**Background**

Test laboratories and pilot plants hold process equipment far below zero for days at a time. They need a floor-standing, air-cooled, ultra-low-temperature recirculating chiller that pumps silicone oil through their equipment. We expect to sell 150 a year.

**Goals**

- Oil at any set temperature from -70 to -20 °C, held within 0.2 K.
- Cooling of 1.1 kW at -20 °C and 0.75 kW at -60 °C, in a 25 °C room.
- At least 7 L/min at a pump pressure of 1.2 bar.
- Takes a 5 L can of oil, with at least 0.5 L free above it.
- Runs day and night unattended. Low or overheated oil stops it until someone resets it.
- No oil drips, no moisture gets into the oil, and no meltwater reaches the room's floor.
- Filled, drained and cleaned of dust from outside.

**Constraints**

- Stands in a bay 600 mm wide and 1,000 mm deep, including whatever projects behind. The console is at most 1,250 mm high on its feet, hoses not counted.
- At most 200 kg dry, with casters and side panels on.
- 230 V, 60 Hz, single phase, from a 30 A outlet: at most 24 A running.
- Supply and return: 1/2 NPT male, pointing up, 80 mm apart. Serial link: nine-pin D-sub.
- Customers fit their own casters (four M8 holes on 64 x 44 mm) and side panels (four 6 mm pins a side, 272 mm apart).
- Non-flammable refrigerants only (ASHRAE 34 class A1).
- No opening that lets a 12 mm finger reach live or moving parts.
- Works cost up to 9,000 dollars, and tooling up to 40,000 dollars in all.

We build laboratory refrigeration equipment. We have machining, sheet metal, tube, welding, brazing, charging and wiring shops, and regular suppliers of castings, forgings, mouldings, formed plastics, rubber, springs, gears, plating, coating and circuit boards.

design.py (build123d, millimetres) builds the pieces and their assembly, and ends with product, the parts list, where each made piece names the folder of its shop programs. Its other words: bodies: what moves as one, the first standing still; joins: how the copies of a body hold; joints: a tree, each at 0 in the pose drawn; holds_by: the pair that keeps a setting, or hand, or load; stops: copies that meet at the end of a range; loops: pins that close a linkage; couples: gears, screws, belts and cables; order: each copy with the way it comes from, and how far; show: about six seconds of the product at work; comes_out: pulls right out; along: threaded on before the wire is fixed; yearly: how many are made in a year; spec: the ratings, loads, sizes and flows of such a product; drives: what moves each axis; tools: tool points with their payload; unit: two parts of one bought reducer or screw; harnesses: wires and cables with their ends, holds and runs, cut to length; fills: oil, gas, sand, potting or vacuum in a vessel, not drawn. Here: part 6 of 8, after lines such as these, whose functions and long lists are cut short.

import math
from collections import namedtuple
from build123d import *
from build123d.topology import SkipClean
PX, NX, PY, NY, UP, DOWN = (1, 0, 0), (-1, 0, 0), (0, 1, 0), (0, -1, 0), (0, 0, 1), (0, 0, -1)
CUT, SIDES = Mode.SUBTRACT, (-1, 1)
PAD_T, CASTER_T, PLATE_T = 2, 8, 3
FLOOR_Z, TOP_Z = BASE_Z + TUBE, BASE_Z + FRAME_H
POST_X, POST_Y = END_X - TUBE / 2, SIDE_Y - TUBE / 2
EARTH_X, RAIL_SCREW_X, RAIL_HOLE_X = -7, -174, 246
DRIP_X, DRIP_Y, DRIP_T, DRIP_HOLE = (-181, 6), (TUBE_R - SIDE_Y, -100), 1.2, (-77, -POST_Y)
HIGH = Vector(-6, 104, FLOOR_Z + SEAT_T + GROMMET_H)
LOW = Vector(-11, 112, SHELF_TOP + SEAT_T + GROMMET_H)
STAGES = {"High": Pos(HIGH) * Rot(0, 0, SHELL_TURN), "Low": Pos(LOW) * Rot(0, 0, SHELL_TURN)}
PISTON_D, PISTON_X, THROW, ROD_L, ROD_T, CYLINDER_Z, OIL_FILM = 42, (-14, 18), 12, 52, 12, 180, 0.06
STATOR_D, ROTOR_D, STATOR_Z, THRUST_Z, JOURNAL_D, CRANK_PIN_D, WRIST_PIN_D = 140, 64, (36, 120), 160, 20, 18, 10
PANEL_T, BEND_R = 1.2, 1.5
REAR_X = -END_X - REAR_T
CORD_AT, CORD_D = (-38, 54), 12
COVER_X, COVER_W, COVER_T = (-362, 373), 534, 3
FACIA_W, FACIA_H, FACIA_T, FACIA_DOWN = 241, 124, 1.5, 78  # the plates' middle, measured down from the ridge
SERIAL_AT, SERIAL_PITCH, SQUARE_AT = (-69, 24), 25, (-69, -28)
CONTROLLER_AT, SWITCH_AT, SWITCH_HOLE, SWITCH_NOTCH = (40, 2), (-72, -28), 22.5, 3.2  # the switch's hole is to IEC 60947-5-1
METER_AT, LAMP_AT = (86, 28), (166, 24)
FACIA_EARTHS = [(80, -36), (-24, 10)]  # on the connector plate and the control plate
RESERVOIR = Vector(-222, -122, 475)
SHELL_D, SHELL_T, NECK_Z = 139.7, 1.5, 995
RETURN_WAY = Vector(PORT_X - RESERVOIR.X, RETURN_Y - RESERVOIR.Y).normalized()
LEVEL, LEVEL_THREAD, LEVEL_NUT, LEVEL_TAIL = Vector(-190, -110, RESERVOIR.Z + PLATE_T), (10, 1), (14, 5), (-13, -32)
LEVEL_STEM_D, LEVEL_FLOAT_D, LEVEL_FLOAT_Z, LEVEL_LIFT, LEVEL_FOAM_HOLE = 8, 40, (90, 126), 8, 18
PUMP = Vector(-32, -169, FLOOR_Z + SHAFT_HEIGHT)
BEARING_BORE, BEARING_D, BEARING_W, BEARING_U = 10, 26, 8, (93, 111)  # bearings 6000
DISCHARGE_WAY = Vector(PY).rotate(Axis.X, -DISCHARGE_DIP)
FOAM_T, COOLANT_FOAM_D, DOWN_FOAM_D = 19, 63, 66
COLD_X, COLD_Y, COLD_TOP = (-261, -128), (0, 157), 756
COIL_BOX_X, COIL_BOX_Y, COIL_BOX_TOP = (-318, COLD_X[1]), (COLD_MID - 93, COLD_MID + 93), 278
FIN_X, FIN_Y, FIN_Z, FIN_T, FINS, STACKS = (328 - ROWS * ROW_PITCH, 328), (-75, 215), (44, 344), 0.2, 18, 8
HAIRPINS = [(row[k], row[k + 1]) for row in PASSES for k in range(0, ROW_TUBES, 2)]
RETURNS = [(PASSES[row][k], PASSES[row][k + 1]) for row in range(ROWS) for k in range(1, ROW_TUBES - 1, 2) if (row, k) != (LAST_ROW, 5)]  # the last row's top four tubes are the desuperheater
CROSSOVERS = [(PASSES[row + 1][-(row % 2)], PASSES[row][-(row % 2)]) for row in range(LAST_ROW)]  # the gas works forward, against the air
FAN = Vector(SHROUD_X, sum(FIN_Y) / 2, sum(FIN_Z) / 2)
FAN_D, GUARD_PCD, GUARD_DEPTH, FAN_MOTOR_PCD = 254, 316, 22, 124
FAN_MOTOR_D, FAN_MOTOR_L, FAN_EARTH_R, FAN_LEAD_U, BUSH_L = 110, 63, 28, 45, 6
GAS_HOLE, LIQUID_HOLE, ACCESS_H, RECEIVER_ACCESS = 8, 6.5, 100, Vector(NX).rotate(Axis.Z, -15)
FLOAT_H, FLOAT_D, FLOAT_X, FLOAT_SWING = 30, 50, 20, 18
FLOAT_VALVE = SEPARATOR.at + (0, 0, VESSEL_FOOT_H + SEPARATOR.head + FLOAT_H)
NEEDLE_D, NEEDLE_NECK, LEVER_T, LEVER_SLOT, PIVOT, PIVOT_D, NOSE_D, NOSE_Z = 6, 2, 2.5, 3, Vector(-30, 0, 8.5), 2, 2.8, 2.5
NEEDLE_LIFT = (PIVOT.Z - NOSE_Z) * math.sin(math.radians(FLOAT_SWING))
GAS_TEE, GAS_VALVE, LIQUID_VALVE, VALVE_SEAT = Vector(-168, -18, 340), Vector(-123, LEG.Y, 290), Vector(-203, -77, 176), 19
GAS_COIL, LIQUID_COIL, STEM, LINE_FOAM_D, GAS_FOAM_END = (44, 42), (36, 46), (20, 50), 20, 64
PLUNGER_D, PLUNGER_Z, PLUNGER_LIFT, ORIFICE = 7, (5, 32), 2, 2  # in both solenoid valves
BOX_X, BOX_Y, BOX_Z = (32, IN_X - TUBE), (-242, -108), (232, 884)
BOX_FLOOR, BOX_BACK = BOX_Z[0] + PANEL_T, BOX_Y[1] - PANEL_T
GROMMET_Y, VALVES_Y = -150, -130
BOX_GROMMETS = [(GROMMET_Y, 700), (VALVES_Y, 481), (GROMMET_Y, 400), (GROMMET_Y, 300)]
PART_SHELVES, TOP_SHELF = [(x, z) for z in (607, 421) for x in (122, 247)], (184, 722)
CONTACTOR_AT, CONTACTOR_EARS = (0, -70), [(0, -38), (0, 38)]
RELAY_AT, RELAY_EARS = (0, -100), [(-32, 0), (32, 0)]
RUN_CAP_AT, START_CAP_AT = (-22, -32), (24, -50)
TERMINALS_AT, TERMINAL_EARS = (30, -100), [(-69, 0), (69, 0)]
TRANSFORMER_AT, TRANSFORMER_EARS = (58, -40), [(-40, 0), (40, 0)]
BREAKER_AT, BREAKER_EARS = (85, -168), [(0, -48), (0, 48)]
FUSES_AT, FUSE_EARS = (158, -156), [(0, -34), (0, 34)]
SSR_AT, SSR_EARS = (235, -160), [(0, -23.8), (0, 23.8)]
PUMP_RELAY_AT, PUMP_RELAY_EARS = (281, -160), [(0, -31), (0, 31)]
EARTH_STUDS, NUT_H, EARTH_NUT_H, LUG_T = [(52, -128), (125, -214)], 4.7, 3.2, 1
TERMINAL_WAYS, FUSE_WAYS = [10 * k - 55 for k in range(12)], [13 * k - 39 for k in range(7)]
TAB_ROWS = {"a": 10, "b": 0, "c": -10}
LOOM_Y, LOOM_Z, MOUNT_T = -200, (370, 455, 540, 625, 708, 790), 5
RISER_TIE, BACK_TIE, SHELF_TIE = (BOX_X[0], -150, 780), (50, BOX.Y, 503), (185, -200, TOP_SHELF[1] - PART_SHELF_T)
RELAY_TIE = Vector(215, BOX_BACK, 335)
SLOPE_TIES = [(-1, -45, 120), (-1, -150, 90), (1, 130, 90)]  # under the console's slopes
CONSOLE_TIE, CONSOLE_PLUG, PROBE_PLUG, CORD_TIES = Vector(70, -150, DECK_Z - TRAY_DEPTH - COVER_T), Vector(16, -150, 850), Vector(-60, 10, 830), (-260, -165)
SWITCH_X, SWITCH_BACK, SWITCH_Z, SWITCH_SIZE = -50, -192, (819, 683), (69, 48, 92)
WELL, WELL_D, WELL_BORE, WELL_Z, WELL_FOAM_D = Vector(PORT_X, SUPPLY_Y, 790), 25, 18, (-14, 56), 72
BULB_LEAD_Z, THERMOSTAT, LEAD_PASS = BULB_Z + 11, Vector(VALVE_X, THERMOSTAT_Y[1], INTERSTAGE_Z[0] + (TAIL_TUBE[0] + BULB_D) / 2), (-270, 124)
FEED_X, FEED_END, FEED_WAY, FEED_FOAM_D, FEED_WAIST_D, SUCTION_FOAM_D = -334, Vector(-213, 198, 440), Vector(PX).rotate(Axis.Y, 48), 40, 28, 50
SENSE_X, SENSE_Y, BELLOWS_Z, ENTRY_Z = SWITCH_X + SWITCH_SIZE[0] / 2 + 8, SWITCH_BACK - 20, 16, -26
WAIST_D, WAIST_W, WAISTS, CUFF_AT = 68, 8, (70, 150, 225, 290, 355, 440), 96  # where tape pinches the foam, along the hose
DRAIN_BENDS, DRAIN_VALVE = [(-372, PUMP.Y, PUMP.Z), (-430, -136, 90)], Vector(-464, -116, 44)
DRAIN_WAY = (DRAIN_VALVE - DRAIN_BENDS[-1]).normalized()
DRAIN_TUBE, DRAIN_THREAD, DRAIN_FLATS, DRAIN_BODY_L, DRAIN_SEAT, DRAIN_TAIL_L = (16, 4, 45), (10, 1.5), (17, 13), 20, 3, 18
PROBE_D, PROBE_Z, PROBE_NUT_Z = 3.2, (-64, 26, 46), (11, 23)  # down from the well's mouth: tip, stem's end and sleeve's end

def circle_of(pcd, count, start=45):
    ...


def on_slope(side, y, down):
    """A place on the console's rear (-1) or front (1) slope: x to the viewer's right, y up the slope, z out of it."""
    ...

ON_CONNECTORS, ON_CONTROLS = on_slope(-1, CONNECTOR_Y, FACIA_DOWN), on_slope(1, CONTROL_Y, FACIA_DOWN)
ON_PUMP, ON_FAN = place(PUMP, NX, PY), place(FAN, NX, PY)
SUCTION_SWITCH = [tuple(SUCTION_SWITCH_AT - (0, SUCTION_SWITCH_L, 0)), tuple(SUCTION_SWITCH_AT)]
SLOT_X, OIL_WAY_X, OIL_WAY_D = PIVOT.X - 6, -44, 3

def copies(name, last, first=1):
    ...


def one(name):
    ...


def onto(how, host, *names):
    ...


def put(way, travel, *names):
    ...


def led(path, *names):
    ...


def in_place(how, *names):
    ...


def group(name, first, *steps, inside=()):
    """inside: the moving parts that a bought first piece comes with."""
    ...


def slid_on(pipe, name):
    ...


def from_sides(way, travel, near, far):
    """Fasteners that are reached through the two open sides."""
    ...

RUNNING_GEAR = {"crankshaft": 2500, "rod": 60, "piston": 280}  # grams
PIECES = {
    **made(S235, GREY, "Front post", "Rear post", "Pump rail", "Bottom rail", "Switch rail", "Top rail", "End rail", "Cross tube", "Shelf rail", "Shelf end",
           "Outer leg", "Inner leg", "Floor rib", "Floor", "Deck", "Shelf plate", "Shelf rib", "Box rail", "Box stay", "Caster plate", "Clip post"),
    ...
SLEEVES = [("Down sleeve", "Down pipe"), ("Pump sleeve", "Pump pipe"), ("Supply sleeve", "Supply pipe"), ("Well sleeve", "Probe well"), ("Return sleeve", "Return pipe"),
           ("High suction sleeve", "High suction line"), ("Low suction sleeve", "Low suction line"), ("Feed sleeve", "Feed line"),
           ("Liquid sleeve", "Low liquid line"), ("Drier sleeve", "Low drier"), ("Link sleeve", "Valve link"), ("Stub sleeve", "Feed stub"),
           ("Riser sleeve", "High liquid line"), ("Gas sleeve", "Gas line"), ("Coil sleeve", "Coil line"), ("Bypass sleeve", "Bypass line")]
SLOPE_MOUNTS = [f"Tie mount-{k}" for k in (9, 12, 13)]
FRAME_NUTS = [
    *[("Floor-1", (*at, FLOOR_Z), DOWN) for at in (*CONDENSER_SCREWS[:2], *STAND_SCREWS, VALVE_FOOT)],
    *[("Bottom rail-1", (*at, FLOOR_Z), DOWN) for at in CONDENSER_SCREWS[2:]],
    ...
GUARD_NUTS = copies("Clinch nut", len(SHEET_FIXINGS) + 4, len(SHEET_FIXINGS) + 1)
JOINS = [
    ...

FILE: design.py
    *onto("press", "Electrical box", *GUARD_NUTS), *onto("press", "Control shelf", *copies("Standoff", 4)),
    *onto("glue", "Electrical box", *copies("Tie mount", 7), "Tie mount-14", "Tie mount-16"), *onto("glue", "Control shelf", "Tie mount-15"),
    *onto("glue", "Top cover", "Tie mount-8", *SLOPE_MOUNTS), *onto("glue", "Floor", *copies("Tie mount", 11, 10)),
]

REAR_OUT, FRONT_OUT = (Plane(facia).z_dir for facia in (ON_CONNECTORS, ON_CONTROLS))

ORDER = [
    group("frame", "Floor", put(DOWN, 30, *copies("Floor rib", 2), *copies("Weld nut", 6)), put(NY, 40, "Pump rail"), put(PY, 40, "Bottom rail"),
          put(UP, 40, *copies("End rail", 2)), put(UP, 40, *copies("Front post", 2), *copies("Rear post", 2)),
          put(DOWN, 20, *copies("Caster plate", 4)), put(UP, 40, "Outer leg", "Inner leg"), put(NX, 40, *copies("Cross tube", 2)), put(UP, 40, "Shelf end"),
          put(PY, 40, "Shelf rail"), put(UP, 120, *copies("Shelf rib", 2)), put(UP, 60, "Shelf plate"), put(DOWN, 30, *copies("Weld nut", 10, 7), "Clamp plate"),
          put(UP, 90, "Box rail"), put(UP, 60, "Box stay", "Clip post"),
          put(UP, 40, "Switch rail", "Top rail"), put(UP, 40, "End rail-3", "End rail-4"), put(UP, 40, "Deck"), put(UP, 20, *copies("Rail bush", 2)),
          *[put(-Vector(way), 15, f"Frame nut-{k}") for k, (*_, way) in enumerate(FRAME_NUTS, 1)], put(DOWN, 20, *copies("Foot pad", 4), *copies("Tube clip", 6, 5)),
          put(PY, 20, *copies("Tube clip", 4))),
    {"put": ["@frame"]},
    # Expansion tank and oil separator
    group("tank", "Tank shell", put(DOWN, 20, "Tank head-1"), put(UP, 20, "Tank head-2"), put(DOWN, 20, "Tank foot-1"), put(UP, 20, "Tank nipple"), put(PX, 10, "Vessel lug-1"),
          put(NX, 15, "Weld socket-2", "Weld socket-3"), put(NX, 15, "Tank relief valve")),
    put(PY, 330, "@tank"), put(DOWN, 18, "Foot bolt-5", "Floor bolt-8"),
    group("float valve", "Float seat", put(PX, 35, "Float needle"), put(UP, 20, "Float lever"), put(PY, 25, "Float pin")),
    group("separator", "Separator shell", led([[16, 0, 0], [0, 0, -60]], "@float valve"), put(DOWN, 80, "Float"), *[put(UP, 80, name) for name in copies("Separator baffle", 3)],
          put(DOWN, 20, "Separator bottom"), put(UP, 20, "Separator top"), put(UP, 20, "Separator boss"), put(DOWN, 20, "Tank foot-2"), put(PX, 10, "Vessel lug-2"),
          put(NX, 15, "Service valve-3", "Weld socket-1")),
    put(PY, 150, "@separator"), put(DOWN, 18, "Foot bolt-6", "Floor bolt-9"),
    group("dump", "Dump valve", put(DOWN, 10, "Dump line"), put(UP, 10, "Tank line")), led([[-30, 0, 0], [0, 260, 0]], "@dump"),
    # Condenser, fan and front panel
    group("fan", "Fan motor", put(PX, 30, "Fan motor shaft"), put(PX, 60, "Fan guard"), put(NX, 20, *copies("Screw M4", 4)), put(PX, 40, "Fan blade"), put(PY, 20, "Fan screw"),
          put(NX, 10, "Fan earth screw"), put(NY, 10, "Fan lead bush")),
    group("left plate", "Left end plate", put(PY, 10, *copies("Clinch nut", 2))), group("right plate", "Right end plate", put(NY, 10, *copies("Clinch nut", 4, 3))),
    group("shroud", "Fan shroud", put(PX, 50, *copies("Clinch nut", 8, 5))),
    group("condenser", "Fin stack", *[put(NY, 20, name) for name in copies("Fin stack", STACKS, 2)], put(NY, 20, "@left plate"), put(PY, 20, "@right plate"),
          put(NY, 330, *copies("Hairpin", len(HAIRPINS))), put(PY, 20, *copies("Return bend", len(RETURNS)), *copies("Crossover bend", len(CROSSOVERS))),
          put(NX, 40, "@shroud"), put(NY, 20, *copies("Sheet screw", 2)), put(PY, 20, *copies("Sheet screw", 4, 3)), put(NX, 60, "@fan"), put(NX, 20, *copies("Sheet screw", 8, 5))),
    group("front panel", "Front panel", put(NX, 20, *copies("Clinch nut", 44, 41)), put(NX, 20, *copies("Panel strip", 2)), *[put(NX, 20, name) for name in copies("Duct half", 2)],
          put(NX, 10, *copies("Panel pin", 8))),
    put(PX, 50, "@front panel"), *[step for name in ("Tube spacer", "Front screw") for step in from_sides(NX, 37, copies(name, 4), copies(name, 8, 5))],
    led([[-6, 0, 1], [0, 370, 0]], "@condenser"), *from_sides(UP, 12, copies("Floor bolt", 2), copies("Floor bolt", 4, 3)),
    # Compressors and receiver
    put(UP, 10, *copies("Seat washer", 4)), put(UP, 10, *copies("Seat washer", 8, 5)),
    group("high compressor", "High compressor", put(NY, 30, "High terminal cover"), put(DOWN, 15, *copies("Compressor grommet", 4)), put(UP, 10, *copies("Mount washer", 4)),
          put(PY, 15, "Service valve-1"), put(NY, 15, "Suction switch"), inside=[f"High {name}" for name in RUNNING_GEAR]),
    led([[0, 0, 2], [3, 0, 0], [0, 320, 0]], "@high compressor"), *from_sides(UP, 50, ["Short mount bolt-1", "Short mount bolt-3"], ["Short mount bolt-2", "Short mount bolt-4"]),
    group("low compressor", "Low compressor", put(NY, 30, "Low terminal cover"), put(DOWN, 15, *copies("Compressor grommet", 8, 5)), put(UP, 10, *copies("Mount washer", 8, 5)),
          put(UP, 15, "Service valve-2"), inside=[f"Low {name}" for name in RUNNING_GEAR]),
    led([[0, 0, 2], [0, 320, 0]], "@low compressor"), *from_sides(UP, 50, ["Short mount bolt-5"], ["Short mount bolt-6", "Short mount bolt-8"]),
    led([[0, 0, 50], [20, 0, 0], [0, -280, 0]], "Short mount bolt-7"),
    group("receiver", "Receiver shell", put(DOWN, 20, "Receiver bottom"), put(UP, 20, "Receiver top"), put(UP, 20, "Receiver boss"), put(DOWN, 20, "Tank foot-3"),
          put(RECEIVER_ACCESS, 15, "Service valve-4", "Weld socket-4"), put(RECEIVER_ACCESS, 15, "Receiver relief valve"),
          put(UP, 200, "Dip tube"), put(UP, 30, "Condenser line"), put(NY, 15, "High drier"), put(NY, 80, "Drier clip")),
    put(PY, 70, "Cooler stub"), put(PY, 260, "@receiver"), put(DOWN, 18, "Foot bolt-7"), put(UP, 14, "Floor bolt-12"),
    group("gas line", "Gas line", put(UP, 10, "Tap saddle-2")), led([[0, 232, 0], [0, 0, -25], [45, 0, 0], [0, 50, 0]], "@gas line"),
    put(NY, 40, "Line clamp-1"), put(DOWN, 20, "Line clamp-2"), put(DOWN, 10, "Clamp washer"), put(DOWN, 35, "Clamp bolt"),
    # Ports
    put(UP, 10, *copies("Port bush", 2)), put(UP, 50, *copies("Port", 2)), put(DOWN, 40, "Port bush-3", "Port bush-4"), put(DOWN, 30, *copies("Port nut", 2)),
    # Cold box: every line is brazed to the two exchangers on the bench and leak tested before any foam goes on
    group("hot gas", "Coil line", put(PX, 10, "Gas tee"), put(NY, 10, "Bypass line"), put(PX, 10, "Hot gas valve", "Hot gas plunger")),
    group("pump pipe", "Union tail", put(DISCHARGE_WAY, 25, "Discharge nut"), put(DISCHARGE_WAY, 20, "Pump pipe")),
    group("supply", "Probe well", put(DOWN, 10, "Probe fitting"), put(NX, 10, "Supply pipe")),
    group("cold box", "Exchanger stand", put(PX, 10, "Stand tie"), put(NX, 30, "Stand liner"), put(NX, 30, *copies("Exchanger pad", 4)),
          put(NX, 30, "Evaporator", "Interstage condenser"), put(PX, 15, *copies("Nut M6", 4)),
          put(NX, 20, "Feed tail", "Liquid tail", "Suction stub"), put(NX, 200, "@hot gas"), put(NX, 220, "@pump pipe"), put(NX, 250, "Low suction line"), put(NX, 160, "@supply"),
          put(NX, 200, "Feed line"), put(FEED_WAY, 10, "Feed cap"), put(UP, 10, "Low capillary"), led([[0, -10, 0], [0, 0, -20], [-100, 0, 0]], "Low drier"),
          led([[0, 0, -20], [35, 0, 0], [0, 0, -480]], "Cold box right"), put(PX, 50, "Cold box front"), put(PX, 20, *copies("Nut plug", 4)),
          put(NX, 240, "Cold box floor"), put(DOWN, 30, "Cold box pan")),
    led([[-14, 0, 0], [0, -28, 0], [-340, 0, 0]], "@cold box"), led([[0, 0, 60], [10, 0, 0], [0, 240, 0]], "Floor bolt-5", "Floor bolt-6"),
    led([[0, 0, -40], [0, 200, 0]], "Floor bolt-10"),
    put(DOWN, 30, "Gas valve bracket"), put(DOWN, 15, "Screw M4-8"), put(NX, 15, "Floor bolt-11"), put(UP, 10, *copies("Tie mount", 11, 10)),
    # The other refrigerant lines
    group("discharge line", "High discharge line", put(UP, 10, "Tap saddle-1")), put(PY, 40, "@discharge line"),
    put(UP, 50, "Line coupling"), led([[0, 0, 40], [0, 100, 0]], "Separator line"), put(UP, 400, "Low discharge line"), put(NY, 300, "High suction line"),
    group("liquid line", "High liquid line", put(NX, 10, "Expansion valve"), put(DOWN, 10, "Feed stub")),
    put(NY, 400, "@liquid line"), led([[0, 0, 60], [-100, 0, 0]], "Interstage thermostat"), in_place("wound", *copies("Bulb strap", 2), "Thermostat strap"),
    group("valve line", "Low liquid line", put(UP, 10, "Liquid valve", "Liquid plunger"), put(UP, 10, "Valve link"), put(NX, 15, "Valve bracket"), put(NX, 12, "Screw M4-5")),
    led([[0, -110, 0], [30, 0, 0], [0, -300, 0]], "@valve line"), put(UP, 14, "Floor bolt-7"),
    in_place("threaded", "Bypass capillary", "Oil capillary", "Tank capillary"),  # coiled on the bench, and eased into their sockets by hand
    # Pressure switches, which close both circuits
    group("switches", "Switch bracket", *[put(NY, 20, f"Pressure switch-{k}", f"Switch scale-{k}", f"Switch bellows-{k}") for k in (1, 2)], put(PY, 15, *copies("Switch screw", 4))),
    put(NY, 80, "@switches"), led([[0, 0, -18], [0, -30, 0]], *copies("Bracket bolt", 2)), in_place("threaded", "High sensing tube", "Low sensing tube"),
    # The cold box's left wall beside the brazed joints, then the reservoir
    led([[0, 0, 55], [0, -280, 0]], "Cold box left"),
    group("reservoir", "Outlet stub", put(UP, 70, "Inlet nut"), put(UP, 20, "Reservoir bottom"), put(UP, 20, "Reservoir shell"), led([RETURN_WAY * -96, [0, 0, 460]], "Return stub"),
          put(UP, 100, "Reservoir flange"), put(UP, 560, "Level gasket"), put(UP, 560, "Level switch", "Level float"), put(DOWN, 40, "Level nut"),
          put(DOWN, 480, "Reservoir jacket"), put(RETURN_WAY, 50, "Jacket filler"), put(DOWN, 40, "Jacket end"), put(DOWN, 30, "Level cuff"),
          put(UP, 100, "Thermal spacer"), in_place("wound", "Flange wrap")),
    led([[0, 0, -80], [-16, 0, 0], [0, 0, -20], [0, -40, 0], [22, 0, 0], [0, -250, 0]], "@reservoir"), put(UP, 20, *copies("Hanger screw", 4)), put(UP, 80, "Neck sleeve"),
    put(NX, 160, "Return pipe"), put(UP, 80, "Port yoke"), put(UP, 70, *copies("Port sleeve", 2)), put(DOWN, 95, "Probe"),
    led([[0, 0, 31], [0, -220, 0]], "Hot gas coil"), in_place("tied", "Valve tie"),
    # Pump
    group("lantern", "Lantern tube", put(PX, 10, "Motor flange"), put(NX, 10, "Pump flange")),
    group("spindle", "Pump shaft", put(PX, 45, "Bearing outer ring-1", "Bearing inner ring-1"), put(NX, 50, "Bearing spacer"), put(NX, 45, "Bearing outer ring-2", "Bearing inner ring-2")),
    group("wet end", "Back plate", put(NX, 70, "@spindle"), put(NX, 35, "Circlip"), put(UP, 70, "Pump key-1"), led([[0, 0, 4], [-40, 0, 0]], "Pump key-2"),
          put(PX, 40, "Inner magnet"), put(PX, 15, "Shaft nut-1"), put(NX, 30, "Impeller"), put(NX, 15, "Shaft nut-2"),
          put(PX, 70, "Can seal"), put(NX, 30, "Casing seal"), put(PX, 70, "Can")),
    group("casing", "Pump casing", put(DISCHARGE_WAY, 30, "Discharge nipple")),
    group("inlet", "Inlet tee", put(UP, 20, "Down pipe"), put(UP, 20, "Bellows"), put(UP, 20, "Union body"), put(UP, 10, "Inlet gasket"), put(PX, 90, "Inlet jacket")),
    group("pump", "Pump motor", put(NX, 40, "Pump motor shaft"), put(UP, 10, "Motor key"), put(NX, 60, "Drive hub"), put(UP, 20, "Hub screw"), put(NX, 40, "Outer magnet"),
          put(NX, 110, "@lantern"), put(NX, 25, *copies("Flange bolt", 4)), put(NX, 110, "Lantern jacket"), put(NX, 80, "@wet end"), put(NX, 40, "@casing"),
          put(NX, 50, *copies("Casing screw", 8)), put(NX, 60, "Pump jacket"), put(NX, 50, "@inlet"), in_place("tied", "Large pump tie", "Small pump tie"),
          put(UP, 10, "Pump lead bush"), put(DISCHARGE_WAY, 10, "Discharge gasket")),
    put(NY, 170, "Drip plate"), put(UP, 15, "Frame screw-7", "Drip pan"),
    # While the pump slides in, both union nuts are held back on their pipes, and the bellows is pressed down so that its gasket passes clear
    {**led([[0, -30, 0], [12, 0, 0], [0, -190, 0]], "@pump"), "aside": {"Inlet nut-1": [0, 0, 11], "Discharge nut-1": DISCHARGE_WAY * 11}},
    led([[0, 0, 17], [0, -60, 0]], *copies("Foot bolt", 2)),
    led([[0, 0, 17], [0, 19, 0], [27, 0, 0], [0, 0, 180], [0, -200, 0]], *copies("Foot bolt", 4, 3)),
    # The liquid valve's coil goes on once the discharge union under it is tight, and comes off first for a pump change
    led([[31, 0, 0], [0, 0, 30], [0, -30, 0], [0, -20, 30], [0, -160, 0]], "Liquid coil"),
    # Insulation, after the leak test
    put(NX, 240, "Coil box left"), led([[0, 5, 0], [0, 0, 33], [-240, 0, 0]], "Coil box right"), put(PY, 280, "Coil box rear"),
    put(NX, 240, "Coil box lid"), put(PY, 260, "Cold box rear"), led([[0, 0, 40], [130, 0, 0], [0, 260, 0]], "Cold box lid"),
    put(NX, 90, "Inlet cap"), in_place("wound", "Inlet cuff", "Discharge cuff", "Valve wrap", "Tee wrap", "Upper wrap", "Lower wrap", "Tank wrap", *copies("Nut cuff", 2)),
    *[slid_on(pipe, foam) for foam, pipe in SLEEVES],  # slit lengthwise, laid round the pipes and cemented shut
    in_place("wound", "Probe cuff"),
    put(PY, 60, "Thermocouple lead", "Copper lead", "Thermocouple plug", "Copper pin", "Constantan pin", *copies("Plug insert", 3)),
    in_place("wound", "Suction tape", "Feed cuff"), in_place("tied", "Feed tie"),
    # Cover
    group("connector plate", "Connector plate", put(REAR_OUT, 15, *copies("Plate stud", 4), "Earth stud-1", "Large plug", "Medium plug-1", "Small plug", "Square plug"),
          put(-REAR_OUT, 15, "Serial socket"), put(REAR_OUT, 10, *copies("Jack screw", 2)), put(-REAR_OUT, 15, "Earth nut-1")),
    group("control plate", "Control plate", put(FRONT_OUT, 15, *copies("Control stud", 4), "Earth stud-2"), put(-FRONT_OUT, 15, "Earth nut-3")),
    group("cover", "Top cover", put(REAR_OUT, 20, "@connector plate"), led([REAR_OUT * -12, [0, 0, -160]], *copies("Nut M4", 4)),
          put(FRONT_OUT, 30, "@control plate"), put(FRONT_OUT, 30, "Hour meter", "Alarm lamp"),
          led([FRONT_OUT * -12, [0, 0, -160]], *copies("Nut M4", 8, 5)), put(FRONT_OUT, 100, "Controller"), put(FRONT_OUT, 60, "Mains switch", "Mains knob"),
          led([FRONT_OUT * -55, [0, 0, -160]], "Switch nut"), put(UP, 10, "Port plate"), put(UP, 15, *copies("Plate screw", 4)), put(DOWN, 60, *copies("Nut M4", 12, 9)),
          put(DOWN, 160, "Tie mount-8", *SLOPE_MOUNTS), led([REAR_OUT * -12, [0, 0, -160]], "Earth nut-2"), led([FRONT_OUT * -12, [0, 0, -160]], "Earth nut-4"),
          put(DOWN, 30, *copies("Cover block", 4)), put(DOWN, 15, *copies("Cover insert", 4))),
    put(UP, 100, "@cover"), *from_sides(DOWN, 30, copies("Tube spacer", 10, 9), copies("Tube spacer", 12, 11)),
    *from_sides(DOWN, 50, copies("Cover screw", 2), copies("Cover screw", 4, 3)), put(UP, 40, "Neck ring"),
    # Electrics
    group("control shelf", "Control shelf", put(DOWN, 15, *copies("Standoff", 4), *copies("Clinch nut", 30, 27), "Tie mount-15"),
          put(UP, 20, "Timer board", "Terminal block", "Transformer"), put(UP, 20, *copies("Board screw", 4), *copies("Sheet screw", 30, 27))),
    *[group(f"contactor {k}", f"Contactor shelf-{k}", put(DOWN, 15, *copies("Clinch nut", 18 + 2 * k, 17 + 2 * k)), put(UP, 20, f"Contactor-{k}"),
            put(UP, 20, *copies("Sheet screw", 18 + 2 * k, 17 + 2 * k))) for k in (1, 2)],
    *[group(f"starter {k}", f"Starter shelf-{k}", put(DOWN, 15, *copies("Clinch nut", 22 + 2 * k, 21 + 2 * k)),
            put(UP, 20, f"Start relay-{k}", f"Run capacitor-{k}", f"Start capacitor-{k}"),
            put(UP, 20, *copies("Sheet screw", 22 + 2 * k, 21 + 2 * k)), put(DOWN, 15, *copies("Nut M8", 2 * k, 2 * k - 1))) for k in (1, 2)],
    group("electrics", "Electrical box", *[led([[0, 5, 0], [0, 0, 20 * s], [0, -30, 0]], *GUARD_NUTS[1 + s:3 + s]) for s in SIDES],
          put(PY, 10, *copies("Clinch nut", 18, 9)), put(DOWN, 10, *copies("Clinch nut", 38, 31)),
          put(NX, 10, *copies("Box grommet", 4)), put(DOWN, 20, *copies("Earth screw", 2)), put(UP, 20, *copies("Nut M5", 2)), put(UP, 20, *copies("Nut M5", 4, 3)),
          put(PX, 10, *copies("Tie mount", 6)), put(NX, 10, "Tie mount-7"), put(PY, 10, "Tie mount-14"), put(NY, 10, "Tie mount-16"),
          put(UP, 30, "Breaker", "Fuse holder", "Solid state relay", "Pump relay"), put(UP, 90, *copies("Sheet screw", 38, 31)),
          *[put(NY, 180, name) for name in ("@starter 1", "@starter 2", "@contactor 1", "@contactor 2", "@control shelf")],
          led([[0, -11, 0], [0, 0, -6], [0, -150, 0]], *copies("Sheet screw", 18, 9))),
    put(NY, 200, "@electrics"), put(NX, 15, *copies("Frame screw", 4)), put(NY, 15, "Frame screw-5"), put(UP, 15, "Frame screw-6"),
    put(NY, 20, "Guard"), put(NY, 15, *copies("Thumb screw", 2), "Screw M4-6", "Screw M4-7"),
    # Rear panel, drain and grille
    group("rear panel", "Rear panel", put(PX, 10, *copies("Clinch nut", 40, 39)), in_place("wound", "Window trim"),  # the trim is pushed on along the edge
          put(NX, 10, *copies("Option spacer", 2)), put(NX, 10, "Option plate"), put(NX, 15, *copies("Sheet screw", 40, 39)),
          put(PX, 35, "Medium plug-2", "Option cap"), put(NX, 15, "Cord gland", "Drain grommet"), put(PX, 15, "Gland nut")),
    put(NX, 50, "@rear panel"), put(NX, 15, *copies("Frame screw", 15, 8)),
    # The drain hose is swaged and pressure tested on the bench, and screwed in through its grommet
    group("drain", "Drain hose", put(PX, 25, "Hose ferrule-1"), put(PX, 25, "Hose stem"), put(DRAIN_WAY, 25, "Hose ferrule-2"), put(DRAIN_WAY, 25, "Drain valve")),
    put(NX, 60, "@drain"), in_place("wound", "Drain cuff"), put(DRAIN_WAY, 20, "Drain plug"),
    put(PX, 20, "Grille"), put(PX, 15, *copies("Sheet screw", 44, 41)),
    # Lid and hose
    group("lid", "Lid plug", put(DOWN, 25, "Lid seal"), put(DOWN, 20, "Breather"), put(UP, 30, "Lid"), put(UP, 20, "Lid knob"), put(UP, 15, "Drying cartridge")), put(UP, 50, "@lid"),
    group("hose", "Loop hose", slid_on("Loop hose", "Hose sleeve"), slid_on("Loop hose", "Port cuff")), put(UP, 40, "@hose"), put(UP, 80, "Elbow cuff"),
    in_place("wound", "Hose cuff", *copies("Hose tape", len(WAISTS))), in_place("tied", "Hose tie", "Long hose tie"),
]


def wire_end(on, by, at, out, **more):
    return {"on": one(on), "by": by, "at": Vector(at), "out": Vector(out), **more}


def tabs(on, by, face, pins, **more):
    """Terminals on one face of a unit, at (x, y) on that face; the wires leave along its z."""
    places = {str(name): (face * Pos(x, y)).position for name, (x, y) in pins.items()}
    return wire_end(on, by, sum(places.values(), Vector()) / len(places), Plane(face).z_dir, pins=places, fitted_in_place=True, **more)


def tied_to(on, at, way):
    return {"tie": one(on), "at": Vector(at), "along": way}


def stuck_to(on, at, way, by="tape"):
    return {"by": by, "on": one(on), "at": at, "along": way}


def breakout(at, way):
    return {"at": at, "along": Vector(way).normalized()}


def covered(cover, *via):
    return {"via": list(via), "cover": cover}


def net(name, wire, amps, *pins):
    """Wires from each pin to the next."""
    return [[name, a, b, wire, amps] for a, b in zip(pins, pins[1:])]


def on_shelf(shelf, at, high):
    return Pos(shelf[0] + at[0], BOX_BACK + at[1], shelf[1] + high)


def behind(face, at, depth):
    return face * Pos(*at, -depth) * Rot(180, 0, 0)


def starter_ends(k):
    upper, lower = PART_SHELVES[k - 1], PART_SHELVES[k + 1]
    return {
        f"contactor{k}": tabs(f"Contactor-{k}", "ferrule", on_shelf(upper, CONTACTOR_AT, 49),
                              {"L1": (-14, 22), "L2": (14, 22), "T1": (-14, -22), "T2": (14, -22), "A1": (0, 22), "A2": (0, -22)}),
        f"relay{k}": tabs(f"Start relay-{k}", SPADE, on_shelf(lower, RELAY_AT, 42), {1: (-15, 0), "2a": (0, 8), "2b": (0, -8), "5a": (15, 8), "5b": (15, -8)}),
        f"run{k}": tabs(f"Run capacitor-{k}", SPADE, on_shelf(lower, RUN_CAP_AT, 98), {"1a": (-8, 6), "1b": (-8, -6), 2: (8, 0)}),
        f"start{k}": tabs(f"Start capacitor-{k}", SPADE, on_shelf(lower, START_CAP_AT, 83), {1: (-8, 0), 2: (8, 0)}),
    }

def starter_wires(k, motor):
    """Capacitor start, capacitor run, behind the compressor's own two fuses. Each tab takes one wire."""
    return [*net(f"L1{k}", "AWG14 black", 7, f"fuses.out{k}", f"contactor{k}.L1"), *net(f"L2{k}", "AWG14 blue", 7, f"fuses.out{k + 3}", f"contactor{k}.L2"),
            *net(f"C{k}", "AWG14 black", 7, f"contactor{k}.T1", f"relay{k}.5a"), *net(f"C{k}", "AWG14 black", 7, f"relay{k}.5b", f"{motor}.1"),
            *net(f"R{k}", "AWG14 blue", 7, f"{motor}.2", f"contactor{k}.T2", f"run{k}.1a"), *net(f"R{k}", "AWG14 blue", 1, f"run{k}.1b", f"start{k}.1"),
            *net(f"S{k}", "AWG14 yellow", 3, f"{motor}.3", f"relay{k}.2b"), *net(f"S{k}", "AWG14 yellow", 3, f"relay{k}.2a", f"run{k}.2"),
            *net(f"KICK{k}", "AWG14 orange", 1, f"relay{k}.1", f"start{k}.2"), *net("PE", "AWG14 green-yellow", 0, "earth.1", f"{motor}.4")]


def fan_out(name, wire, block, ways, *loads):
    """One wire from each tab of those ways of the terminal block; a load is a pin and its current."""
    return [[name, f"{block}.{tab}", pin, wire, amps] for tab, (pin, amps) in zip([f"{way}{row}" for way in ways for row in TAB_ROWS], loads)]


# Supply: 230 V 60 Hz, 18 A, through the mains cord to the 25 A breaker (L1, L2); earth to a stud of its own.
# L1, L2 go in AWG10 to the two feed bars of the fuse holder, and no further. Every thinner wire lies behind a fuse of its size.
# Two fuses of 12 A feed each contactor in AWG14, and this its compressor (7 A) through start relay and capacitors.
# F1, F2 (6 A fuses) go to the mains switch, and from it as A, B to fan (0.9 A), both valves, transformer, controller and hour meter,
# and through the pump relay to the pump (2.6 A).
# The controller reads the probe and talks to the serial socket. Through the solid-state relay it opens the low stage's
# liquid valve (COOL) and hot-gas valve (GAS) in turn, and so sets the cooling from none to full.
# Control: 24 V 40 VA from the transformer, 2 A fuse, through the timer board's latch (HOLD) and the reservoir's level switch and high limit (FULL)
# to the pump relay, and on through the high stage's pressure switch (SAFE), which holds the latch: after a trip all stays off until the mains are switched anew.
# SAFE passes the suction switch (CHARGED), and three minutes later the board gives it to the high stage's contactor (HIGH).
# The board's LOW passes the low stage's own pressure switch (HEAD) and the interstage thermostat, and as COLD pulls in the low stage's contactor.
# COLD goes back to the board: without it the lamp is lit (ALARM), and LOW stays off for three minutes while the high stage goes on cooling.
# The console is wired on the bench, and parts from the cabinet at two plugs. Two wires in one screw terminal are alike and share a twin ferrule.
SPADE, CONSOLE_HOUSING = "spade 6.3", "Mini-Fit 2x5"
LOOM_X = BOX_X[0] + PANEL_T + MOUNT_T + 10
TERMINAL_BOX, PUMP_ENTRY = ON_PUMP * Rot(0, 0, -48), Vector(98, 0, -36)
ON_CONTROL_FACE = ON_CONTROLS * Pos(0, 0, FACIA_T)
CONTROLLER_BACK = behind(ON_CONTROL_FACE, CONTROLLER_AT, 90)
UNDER_SLOPES = [behind(on_slope(*at), (0, 0), COVER_T) for at in SLOPE_TIES]
PROBE_CORES = [[name, str(k), str(k), colour, 0.001] for k, (name, colour) in enumerate((("PT+", "red"), ("PT-", "white"), ("PTS", "white")), 1)]
GROMMET_Z = [z for _, z in BOX_GROMMETS]
THROUGH = [[(BOX_X[0] + 10, y, z), (BOX_X[0] - 6, y, z)] for y, z in BOX_GROMMETS]

HARNESSES = [
    {"name": "Main loom", "after": "Frame screw-5",
     "ends": {
         "fuses": tabs("Fuse holder", SPADE, Pos(*FUSES_AT, BOX_FLOOR + 34), {"in7": (FUSE_WAYS[6], -22), **{f"out{k}": (x, 22) for k, x in enumerate(FUSE_WAYS, 1)}}),
         "pump relay": tabs("Pump relay", SPADE, Pos(*PUMP_RELAY_AT, BOX_FLOOR + 36),
                            {f"{pole}{k}": (s * 8, y) for pole, y in (("L", 18), ("T", 0), ("A", -18)) for k, s in enumerate(SIDES, 1)}),
         "ssr": tabs("Solid state relay", "ferrule", Pos(*SSR_AT, BOX_FLOOR + 23),
                     {1: (-14, 22), 2: (14, 22), 3: (-14, -22), 4: (14, -22), 5: (-6, 0), 6: (0, 0), 7: (6, 0)}),
         "earth": wire_end("Earth screw-2", "ring M5", (*EARTH_STUDS[1], BOX_FLOOR + NUT_H), PX, row=UP, fitted_in_place=True),
         **starter_ends(1), **starter_ends(2),
         "timer": {"board": "Timer board-1", "ref": "J1"},
         "transformer": tabs("Transformer", SPADE, on_shelf(TOP_SHELF, TRANSFORMER_AT, 50), {1: (-10, 21), 2: (10, 21), 3: (-10, -21), 4: (10, -21)}),
         **{name: tabs("Terminal block", SPADE, on_shelf(TOP_SHELF, TERMINALS_AT, 29), {f"{k}{row}": (TERMINAL_WAYS[k - 1], y) for k in ways for row, y in TAB_ROWS.items()})
            for name, ways in (("mains", range(1, 7)), ("control", range(7, 13)))},
         **{f"pressure{k}": wire_end(f"Pressure switch-{k}", "screw", (SENSE_X - 4, SENSE_Y, z + ENTRY_Z), PX) for k, z in enumerate(SWITCH_Z, 1)},
         "gas": wire_end("Hot gas coil", "lead", GAS_VALVE + (0, -22, 50), NY),
         "liquid": wire_end("Liquid coil", "lead", LIQUID_VALVE + (66, -11, 0), PX),
         "interstage": wire_end("Interstage thermostat", "lead", THERMOSTAT, NX),
         "pump": wire_end("Pump lead bush", "lead", (TERMINAL_BOX * Pos(PUMP_ENTRY + (BUSH_L, 0, 0))).position, Plane(TERMINAL_BOX).x_dir),
         "fan": wire_end("Fan lead bush", "lead", FAN - (GUARD_DEPTH + FAN_LEAD_U, FAN_MOTOR_D / 2 + BUSH_L, 0), NY),
         "fan earth": wire_end("Fan earth screw", "ring M4", FAN - (GUARD_DEPTH + FAN_MOTOR_L, FAN_EARTH_R, 0), NY, row=NX, fitted_in_place=True),
         "high": wire_end("High terminal cover", "screw", HIGH + (22, -132, 135), UP),
         "suction": wire_end("Suction switch", "lead", SUCTION_SWITCH[0], NY),
         "low": wire_end("Low terminal cover", "screw", LOW + (5, -130, 195), DOWN),
         "level": wire_end("Level switch", "lead", LEVEL + (0, 0, LEVEL_TAIL[1]), DOWN),
         "console": {"by": CONSOLE_HOUSING, "at": CONSOLE_PLUG, "out": DOWN, "row": PY, "mates": "Console loom.cabinet"}},
     "holds": {
         **{f"t{k}": tied_to(f"Tie mount-{k}", (LOOM_X, LOOM_Y, z), UP) for k, z in enumerate(LOOM_Z, 1)},
         "t7": tied_to("Tie mount-7", Vector(RISER_TIE) - (MOUNT_T + 5, 0, 0), UP), "t16": tied_to("Tie mount-16", RELAY_TIE - (0, MOUNT_T + 5, 0), PX),
         "back": tied_to("Tie mount-14", Vector(BACK_TIE) + (0, MOUNT_T + 6, 0), UP), "shelf": tied_to("Tie mount-15", Vector(SHELF_TIE) - (0, 0, MOUNT_T + 6), PX),
         "floor": breakout((130, -200, 335), PX), "starter1": breakout((85, -195, 570), PX), "starter2": breakout((195, -195, 570), PX),
         "contactors": breakout((85, -195, 698), PX), "top": breakout((140, -200, 835), PX), "upper": breakout((10, GROMMET_Y, GROMMET_Z[0] + 4), (-1, 0, 0.5)),
         "middle": breakout((-5, VALVES_Y, GROMMET_Z[1] - 12), (-1, 0, -0.6)), "valves": breakout((-96, -110, 416), (-1, 0.2, -0.3)),
         "lower": breakout((5, GROMMET_Y + 8, GROMMET_Z[2]), (-1, 0.8, 0)), "compressor": breakout((2, -98, 350), (0.2, 0.4, -1)),
         "condenser": breakout((116, -38, 208), (0.6, 1, -0.5)), "left wall": stuck_to("Cold box left", (-170, COLD_Y[0] - 3, 372), NX),
         "rear wall": stuck_to("Cold box rear", (COLD_X[0] - 3, 32, 356), PY), "ledge": stuck_to("Coil box lid", (*LEAD_PASS, COIL_BOX_TOP + FOAM_T / 2), DOWN, "glue")},
     "runs": [
         covered("ties", "t1", 86, "t2", 86, "t3", 86, "t4", 84, "t5", 83, "t6", 125, "top"),
         ["top", 95, "mains"], ["top", 145, "control"], ["top", 145, "transformer"], ["top", 105, "timer"],
         ["t1", 115, (75, -215, 335), "floor"], ["floor", 85, "fuses"], ["floor", 148, "ssr"], ["floor", 135, "t16", 112, "pump relay"], ["floor", 150, (175, -220, 280), "earth"],
         ["t3", 85, "starter1", 115, "starter2"], *[[f"starter{k}", length, f"{part}{k}"] for k in (1, 2) for part, length in (("relay", 120), ("run", 85), ("start", 110))],
         ["t4", 96, "contactors"], ["contactors", 61, "contactor1"], ["contactors", 105, "shelf", 95, "contactor2"],
         ["t4", 145, *THROUGH[0], "upper"], ["upper", 130, (8, -200, 750), "pressure1"], ["upper", 90, (0, -185, 680), "pressure2"],
         covered("grey sleeve", "upper", 80, "t7", 62, "console"),
         ["t3", 149, *THROUGH[1], "middle"], ["middle", 109, "valves"], ["valves", 108, "gas"], ["valves", 120, "level"], ["valves", 278, (-76, -118, 340), (-95, -112, 225), "liquid"],
         ["valves", 149, (-130, -90, 402), "left wall", 129, (-260, -8, 364), "rear wall", 148, (-283, 76, 342), (-279, 118, 336), "ledge", 250, (-284, 102, 250), (-280, 96, 130), "interstage"],
         covered("sleeve", "middle", 300, (-41, -140, 396), (6, -100, 255), "pump"), covered("sleeve", "middle", 365, (-28, -122, 380), (18, -94, 280), (75, -88, 240), "condenser"),
         ["condenser", 60, "fan"], ["condenser", 75, "fan earth"],
         covered("ties", "t2", 135, (58, -165, 405), *THROUGH[2], "lower"),
         covered("sleeve", "lower", 140, (18, -102, 440), "back", 150, "low"), covered("blue sleeve", "lower", 71, "compressor", 190, (18, -60, 285), (16, -32, 245), "high"),
         ["compressor", 85, "suction"]],
     "wires": [
         *starter_wires(1, "high"), *starter_wires(2, "low"),
         *fan_out("F1", "AWG18 black", "mains", [1], ("fuses.out3", 4), ("console.1", 4)), *fan_out("F2", "AWG18 blue", "mains", [2], ("fuses.out6", 4), ("console.2", 4)),
         *fan_out("A", "AWG18 red", "mains", [3, 4], ("console.6", 4), ("pump relay.L1", 2.6), ("fan.1", 0.9), ("transformer.1", 0.2), ("ssr.1", 0.1), ("ssr.3", 0.1)),
         *fan_out("B", "AWG18 red", "mains", [5, 6], ("console.7", 4), ("pump relay.L2", 2.6), ("fan.2", 0.9), ("transformer.2", 0.2), ("gas.2", 0.1), ("liquid.2", 0.1)),
         *net("PUMP1", "AWG18 red", 2.6, "pump relay.T1", "pump.1"), *net("PUMP2", "AWG18 red", 2.6, "pump relay.T2", "pump.2"),
         *net("GAS", "AWG18 red", 0.1, "ssr.2", "gas.1"), *net("COOL", "AWG18 red", 0.1, "ssr.4", "liquid.1"),
         *net("PE", "AWG18 green-yellow", 0, "console.3", "earth.1", "fan earth.1"),
         *net("OUT1", "AWG22 orange 600 V", 0.02, "console.4", "ssr.5"), *net("COMMON", "AWG22 grey 600 V", 0.02, "console.5", "ssr.6"),
         *net("OUT2", "AWG22 brown 600 V", 0.02, "console.10", "ssr.7"),
         *net("SEC", "AWG20 yellow 600 V", 1, "transformer.3", "fuses.in7"),
         *fan_out("24VAC", "AWG20 yellow 600 V", "control", [7], ("fuses.out7", 1), ("timer.2", 1)), *net("HOLD", "AWG20 yellow 600 V", 0.7, "timer.3", "level.1"),
         *fan_out("FULL", "AWG20 violet 600 V", "control", [8], ("level.2", 0.7), ("pump relay.A1", 0.1), ("pressure1.1", 0.6)),
         *fan_out("SAFE", "AWG20 white 600 V", "control", [9], ("pressure1.2", 0.6), ("suction.1", 0.6), ("timer.4", 0.01)),
         *net("CHARGED", "AWG20 grey 600 V", 0.6, "suction.2", "timer.5"), *net("HIGH", "AWG20 white 600 V", 0.3, "timer.6", "contactor1.A1"),
         *fan_out("0V", "AWG20 blue 600 V", "control", [10, 11], ("transformer.4", 1), ("contactor1.A2", 0.3), ("contactor2.A2", 0.3), ("pump relay.A2", 0.1),
                  ("timer.1", 0.15), ("console.8", 0.05)),
         *fan_out("HEAD", "AWG20 red 600 V", "control", [12], ("pressure2.2", 0.3), ("interstage.1", 0.3)),
         *net("LOW", "AWG20 orange 600 V", 0.3, "timer.7", "pressure2.1"), *net("COLD", "AWG20 red 600 V", 0.3, "interstage.2", "contactor2.A1", "timer.8"),
         *net("ALARM", "AWG20 brown 600 V", 0.05, "timer.9", "console.9")]},
    {"name": "Fuse feed", "after": "Sheet screw-38",
     "ends": {"breaker": tabs("Breaker", "ferrule", Pos(*BREAKER_AT, BOX_FLOOR + 50), {1: (-9, -33), 2: (9, -33)}),
              "bars": tabs("Fuse holder", "ferrule", Pos(*FUSES_AT, BOX_FLOOR + 34), {1: (FUSE_WAYS[1], -22), 2: (FUSE_WAYS[3], -22)})},
     "runs": [["breaker", 95, "bars"]],
     "wires": [*net("L1", "AWG10 black", 18, "breaker.1", "bars.1"), *net("L2", "AWG10 blue", 18, "breaker.2", "bars.2")]},
    {"name": "Console loom", "after": "Tie mount-8",
     "ends": {
         "cabinet": {"by": CONSOLE_HOUSING, "at": CONSOLE_PLUG, "out": UP, "row": PY, "mates": "Main loom.console", "after": "Frame screw-6"},
         "rear plate": wire_end("Earth stud-1", "ring M4", behind(ON_CONNECTORS, FACIA_EARTHS[0], EARTH_NUT_H).position, PY, row=-REAR_OUT, fitted_in_place=True),
         "plate": wire_end("Earth stud-2", "ring M4", behind(ON_CONTROLS, FACIA_EARTHS[1], EARTH_NUT_H).position, NY, row=-FRONT_OUT, fitted_in_place=True),
         "switch": tabs("Mains switch", "ferrule", behind(ON_CONTROL_FACE, SWITCH_AT, 52), dict(enumerate(circle_of(14, 4), 1))),
         "controller": tabs("Controller", "ferrule", CONTROLLER_BACK, {k: (6 * k - 44, 0) for k in range(1, 6)}),
         "meter": tabs("Hour meter", "ferrule", behind(on_slope(1, *METER_AT), (0, 0), 26), {1: (-5, 0), 2: (5, 0)}),
         "lamp": tabs("Alarm lamp", "ferrule", behind(on_slope(1, *LAMP_AT), (0, 0), 22), {1: (-5, 0), 2: (5, 0)})},
     "holds": {
         "t8": tied_to("Tie mount-8", CONSOLE_TIE - (0, 0, MOUNT_T + 5), PX), "console": breakout((120, -145, 950), PX), "ridge": breakout((185, 45, 1005), (0, 1, 0.3)),
         **{f"slope{k}": tied_to(name, (at * Pos(0, 0, MOUNT_T + 4)).position, PY) for k, (name, at) in enumerate(zip(SLOPE_MOUNTS, UNDER_SLOPES), 1)}},
     "runs": [
         covered("grey sleeve", "cabinet", 130, "t8", 53, "console"), ["console", 105, "controller"],
         covered("grey sleeve", "console", 95, "slope2"), ["slope2", 120, "switch"], ["slope2", 145, "plate"],
         covered("grey sleeve", "console", 120, "slope1", 110, "ridge", 130, "slope3"), ["slope3", 105, "meter"], ["slope3", 95, "lamp"], ["ridge", 52, "rear plate"]],
     "wires": [
         *net("F1", "AWG18 black", 4, "cabinet.1", "switch.1"), *net("F2", "AWG18 blue", 4, "cabinet.2", "switch.3"),
         *net("A", "AWG18 red", 4, "switch.2", "cabinet.6"), *net("B", "AWG18 red", 4, "switch.4", "cabinet.7"),
         *net("A", "AWG18 red", 0.1, "switch.2", "controller.1", "meter.1"), *net("B", "AWG18 red", 0.1, "switch.4", "controller.2", "meter.2"),
         *net("PE", "AWG18 green-yellow", 0, "rear plate.1", "plate.1", "cabinet.3"),
         *net("OUT1", "AWG22 orange 600 V", 0.02, "controller.3", "cabinet.4"), *net("COMMON", "AWG22 grey 600 V", 0.02, "controller.4", "cabinet.5"),
         *net("OUT2", "AWG22 brown 600 V", 0.02, "controller.5", "cabinet.10"),
         *net("ALARM", "AWG20 brown 600 V", 0.05, "cabinet.9", "lamp.1"), *net("0V", "AWG20 blue 600 V", 0.05, "cabinet.8", "lamp.2")]},
    {"name": "Mains cord", "after": "@rear panel",
     "ends": {"supply": {"by": "open", "at": (REAR_X - 45, *CORD_AT), "out": PX},  # it goes on to a NEMA L6-30 plug
              "strip": {"by": "strip", "at": (BOX_X[0] + 10, GROMMET_Y, GROMMET_Z[3]), "along": PX},
              "breaker": tabs("Breaker", "ferrule", Pos(*BREAKER_AT, BOX_FLOOR + 50), {1: (-9, 33), 2: (9, 33)}),
              "earth": wire_end("Earth screw-1", "ring M5", (*EARTH_STUDS[0], BOX_FLOOR + NUT_H), NY, row=UP)},
     "holds": {"gland": {"by": "Cord gland-1", "at": (REAR_X - 9, *CORD_AT), "along": PX},
               **{f"t{k}": tied_to(f"Tie mount-{k}", (x, CORD_AT[0], FLOOR_Z + MOUNT_T + CORD_D / 2 + 0.5), PX) for k, x in enumerate(CORD_TIES, 10)}},
     "runs": [["supply", 36, "gland", 109, "t10", 97, "t11", 470, (-100, -28, 75), (-66, -22, 150), (-52, -28, 240), (-42, -62, 286), (-35, -115, 298), "strip"],
              ["strip", 58, "breaker"], ["strip", 105, (55, -175, 265), "earth"]],
     "cables": [{"kind": "3x4 rubber cable", "d": CORD_D, "from": "supply", "to": "strip",
                 "cores": [["LINE1", "1", "1", "black", 18], ["LINE2", "2", "2", "white", 18], ["PE", "3", "3", "green-yellow", 0]]}],
     "wires": [["LINE1", "strip.1", "breaker.1", "4 mm2 black", 18], ["LINE2", "strip.2", "breaker.2", "4 mm2 white", 18], ["PE", "strip.3", "earth.1", "4 mm2 green-yellow"]]},
    {"name": "Motor earth", "after": "Frame screw-6",
     "ends": {"motor": wire_end("Pump motor", "lead", (TERMINAL_BOX * Pos(98, -18, -28)).position, Plane(TERMINAL_BOX).x_dir),
              "rail": wire_end("Frame screw-6", "ring M5", (EARTH_X, -POST_Y, FLOOR_Z + DRIP_T), NX, row=UP)},
     "runs": [["motor", 340, (-20, -150, 225), (-50, -225, 190), (-58, -252, 120), (-52, -238, 50), "rail"]],
     "wires": net("PE", "AWG16 green-yellow", 0, "motor.1", "rail.1")},
    {"name": "Probe lead", "after": "Feed tie-1",
     "ends": {"probe": wire_end("Probe", "lead", WELL + (0, 0, WELL_Z[0] - PROBE_Z[2]), DOWN),
              "plug": {"by": "M8 3", "at": PROBE_PLUG, "out": NX, "mates": "Controller lead.plug"}},
     "holds": {f"lid{k}": stuck_to("Cold box lid", (-160, y, COLD_TOP + FOAM_T + 2.5), NY) for k, y in enumerate((130, 70), 1)},
     "runs": [["probe", 205, (-215, 200, 700), (-175, 200, 750), "lid1", 62, "lid2", 125, "plug"]],
     "cables": [{"kind": "3x0.25 screened cable", "d": 4, "from": "probe", "to": "plug", "cores": PROBE_CORES}]},
    {"name": "Controller lead", "after": "Tie mount-8",
     "ends": {"plug": {"by": "M8 3", "at": PROBE_PLUG, "out": PX, "mates": "Probe lead.plug", "after": "Frame screw-6"},
              "controller": tabs("Controller", "ferrule", CONTROLLER_BACK, {k: (5 * k - 2, 0) for k in range(1, 4)})},
     "runs": [["plug", 300, (40, -5, 860), (120, -35, 930), "controller"]],
     "cables": [{"kind": "3x0.25 screened cable", "d": 4, "from": "plug", "to": "controller", "cores": PROBE_CORES}]},
    {"name": "Serial lead", "after": "Controller-1",
     "ends": {"socket": tabs("Serial socket", "solder", behind(ON_CONNECTORS, SERIAL_AT, 9), {k: (2.77 * (3 - k), -1.42) for k in (2, 3, 5)}),
              "controller": tabs("Controller", "ferrule", CONTROLLER_BACK, {k: (5 * k + 23, 0) for k in range(1, 4)})},
     "runs": [["controller", 305, (170, 0, 955), (200, 140, 985), "socket"]],
     "cables": [{"kind": "3x0.25 screened cable", "d": 4, "from": "controller", "to": "socket",
                 "cores": [["TXD", "1", "2", "red", 0.01], ["RXD", "2", "3", "white", 0.01], ["GND", "3", "5", "black", 0.01]]}]},
]

LID_AT = (RESERVOIR.X, RESERVOIR.Y, NECK_Z)
KNOB_AT = (ON_CONTROLS * Pos(*SWITCH_AT)).position
SOLENOIDS = {"Liquid": (LIQUID_VALVE, PX), "Hot gas": (GAS_VALVE, UP)}
BIG_END, SMALL_END = Pos(THROW, 0, CYLINDER_Z), Pos(THROW + ROD_L, 0, CYLINDER_Z)


def crank_joints(stage, at):
    return [{"name": f"{stage} compressor", "type": "hinge", "on": "cabinet", "moves": f"{stage} crankshaft", "at": at.position + (0, 0, THRUST_Z), "axis": UP},
            {"name": f"{stage} big end", "type": "hinge", "on": f"{stage} crankshaft", "moves": f"{stage} rod", "at": (at * BIG_END).position, "axis": UP},
            {"name": f"{stage} stroke", "type": "slide", "on": "cabinet", "moves": f"{stage} piston", "at": (at * SMALL_END).position, "axis": Plane(at).x_dir, "range": [-2 * THROW, 0]}]


product = {
    "name": "Ultra-low-temperature recirculating chiller",
    "yearly": 150,
    "pieces": PIECES,
    "bodies": {
        "cabinet": ["Floor-1"],  # with the compressors' shells, though these ride on their grommets
        "pump drive": ["Pump motor shaft-1", "Motor key-1", "Drive hub-1", "Hub screw-1", "Outer magnet-1"],
        "pump rotor": ["Pump shaft-1", "Inner magnet-1", "Impeller-1", *copies("Pump key", 2), *copies("Shaft nut", 2), *copies("Bearing inner ring", 2)],
        "fan": ["Fan motor shaft-1", "Fan blade-1", "Fan screw-1"],
        "lid": ["Lid-1", "Lid plug-1", "Lid seal-1", "Lid knob-1", "Breather-1", "Drying cartridge-1"],
        "mains knob": ["Mains knob-1"],
        "drain plug": ["Drain plug-1"],
        "level float": ["Level float-1"],
        "float": ["Float lever-1", "Float-1"],
        "needle": ["Float needle-1"],
        **{f"{name.lower()} plunger": [f"{name} plunger-1"] for name in SOLENOIDS},
        **{f"{stage.lower()} {name}": [f"{stage} {name}-1"] for stage in STAGES for name in RUNNING_GEAR},
    },
    "joins": JOINS,
    "joints": [
        {"name": "pump motor", "type": "hinge", "on": "cabinet", "moves": "pump drive", "at": PUMP, "axis": NX},
        {"name": "impeller", "type": "hinge", "on": "cabinet", "moves": "pump rotor", "at": PUMP - (BEARING_U[1], 0, 0), "axis": NX},
        {"name": "fan", "type": "hinge", "on": "cabinet", "moves": "fan", "at": FAN - (GUARD_DEPTH, 0, 0), "axis": NX},
        {"name": "lid", "type": "slide", "on": "cabinet", "moves": "lid", "at": LID_AT, "axis": UP, "range": [0, 90], "comes_out": True},
        {"name": "mains switch", "type": "hinge", "on": "cabinet", "moves": "mains knob", "at": KNOB_AT, "axis": -FRONT_OUT, "range": [0, 90],
         "holds_by": ["Mains switch-1", "Mains knob-1"]},
        {"name": "drain", "type": "screw", "on": "cabinet", "moves": "drain plug", "at": DRAIN_VALVE, "axis": DRAIN_WAY, "pitch": DRAIN_THREAD[1], "range": [0, 2880], "comes_out": True},
        {"name": "oil level", "type": "slide", "on": "cabinet", "moves": "level float", "at": LEVEL + (0, 0, LEVEL_FLOAT_Z[0]), "axis": UP, "range": [0, LEVEL_LIFT], "holds_by": "load"},
        {"name": "oil float", "type": "hinge", "on": "cabinet", "moves": "float", "at": FLOAT_VALVE + PIVOT, "axis": NY, "range": [0, FLOAT_SWING], "holds_by": "load"},
        {"name": "oil needle", "type": "slide", "on": "cabinet", "moves": "needle", "at": FLOAT_VALVE + (SLOT_X, 0, 0), "axis": PX, "range": [0, NEEDLE_LIFT]},
        *[{"name": f"{name.lower()} valve", "type": "slide", "on": "cabinet", "moves": f"{name.lower()} plunger", "at": at + Vector(way) * STEM[0], "axis": way, "range": [0, PLUNGER_LIFT]}
          for name, (at, way) in SOLENOIDS.items()],
        *[joint for stage, at in STAGES.items() for joint in crank_joints(stage.lower(), at)],
    ],
    "stops": [{"joint": "oil needle", "at": 0, "between": ["Float needle-1", "Float seat-1"]}, {"joint": "drain", "at": 0, "between": ["Drain plug-1", "Drain valve-1"]},
              {"joint": "oil float", "at": FLOAT_SWING, "between": ["Float lever-1", "Float seat-1"]},
              *[{"joint": "oil level", "at": end, "between": ["Level float-1", "Level switch-1"]} for end in (0, LEVEL_LIFT)],
              *[{"joint": f"{name.lower()} valve", "at": end, "between": [f"{name} plunger-1", f"{name} valve-1"]} for name in SOLENOIDS for end in (0, PLUNGER_LIFT)]],
    "loops": [{"between": ["needle", "float"], "type": "slot", "at": FLOAT_VALVE + (PIVOT.X, 0, NOSE_Z), "axis": NY, "along": UP},
              *[{"between": [f"{stage.lower()} rod", f"{stage.lower()} piston"], "at": (at * SMALL_END).position, "axis": UP} for stage, at in STAGES.items()]],
    "couples": [{"follows": "impeller", "drive": "pump motor", "ratio": 1, "between": ["Inner magnet-1", "Outer magnet-1"], "unit": True}],
    "drives": [
        {"joint": "pump motor", "by": ["Pump motor-1", "Pump motor shaft-1"], "rated": 1.02, "peak": 2.5, "speed": 20700, "brake": False},
        {"joint": "fan", "by": ["Fan motor-1", "Fan motor shaft-1"], "rated": 0.38, "peak": 0.6, "speed": 19200, "brake": False},
        *[{"joint": f"{name.lower()} valve", "by": [f"{name} valve-1", f"{name} plunger-1"], "rated": 8, "peak": 10, "speed": 100, "brake": False}
          for name in SOLENOIDS],  # the cut-out's 23 bar across the seat hold the plunger down with 7.2 N
        # Rated is the nominal 1 hp. At full load the high stage asks about 2.7 N m, for which its gas-cooled motor draws 6 of its 7 A
        *[{"joint": f"{stage.lower()} compressor", "by": [f"{stage} compressor-1", f"{stage} crankshaft-1"], "rated": 2, "peak": 6, "speed": 21000, "brake": False} for stage in STAGES],
    ],
    "tools": [{"on": "Reservoir bottom-1", "at": RESERVOIR + (0, 0, PLATE_T), "payload_kg": 4.7}],  # 5 litres of silicone oil
    "fills": [{"in": "Separator shell-1", "of": "polyolester oil", "litres": 0.45}],  # poured in before its lines are brazed, so that the float lifts without the compressor's oil
    "order": ORDER,
    "harnesses": HARNESSES,
    "show": [
        {"move": {"lid": 90}, "seconds": 1}, {"move": {"lid": 0, "oil level": LEVEL_LIFT}, "seconds": 1}, {"move": {"mains switch": 90, "liquid valve": PLUNGER_LIFT}, "seconds": 0.6},
        {"move": {"pump motor": 360, "fan": 334, "high compressor": 360}, "seconds": 0.9, "steady": True},
        {"move": {"pump motor": 1080, "fan": 1002, "high compressor": 1080, "low compressor": 720, "oil float": FLOAT_SWING}, "seconds": 1.8, "steady": True},
        {"move": {"pump motor": 1440, "fan": 1336, "high compressor": 1440, "low compressor": 1080, "liquid valve": 0, "hot gas valve": PLUNGER_LIFT}, "seconds": 0.9, "steady": True},
    ],
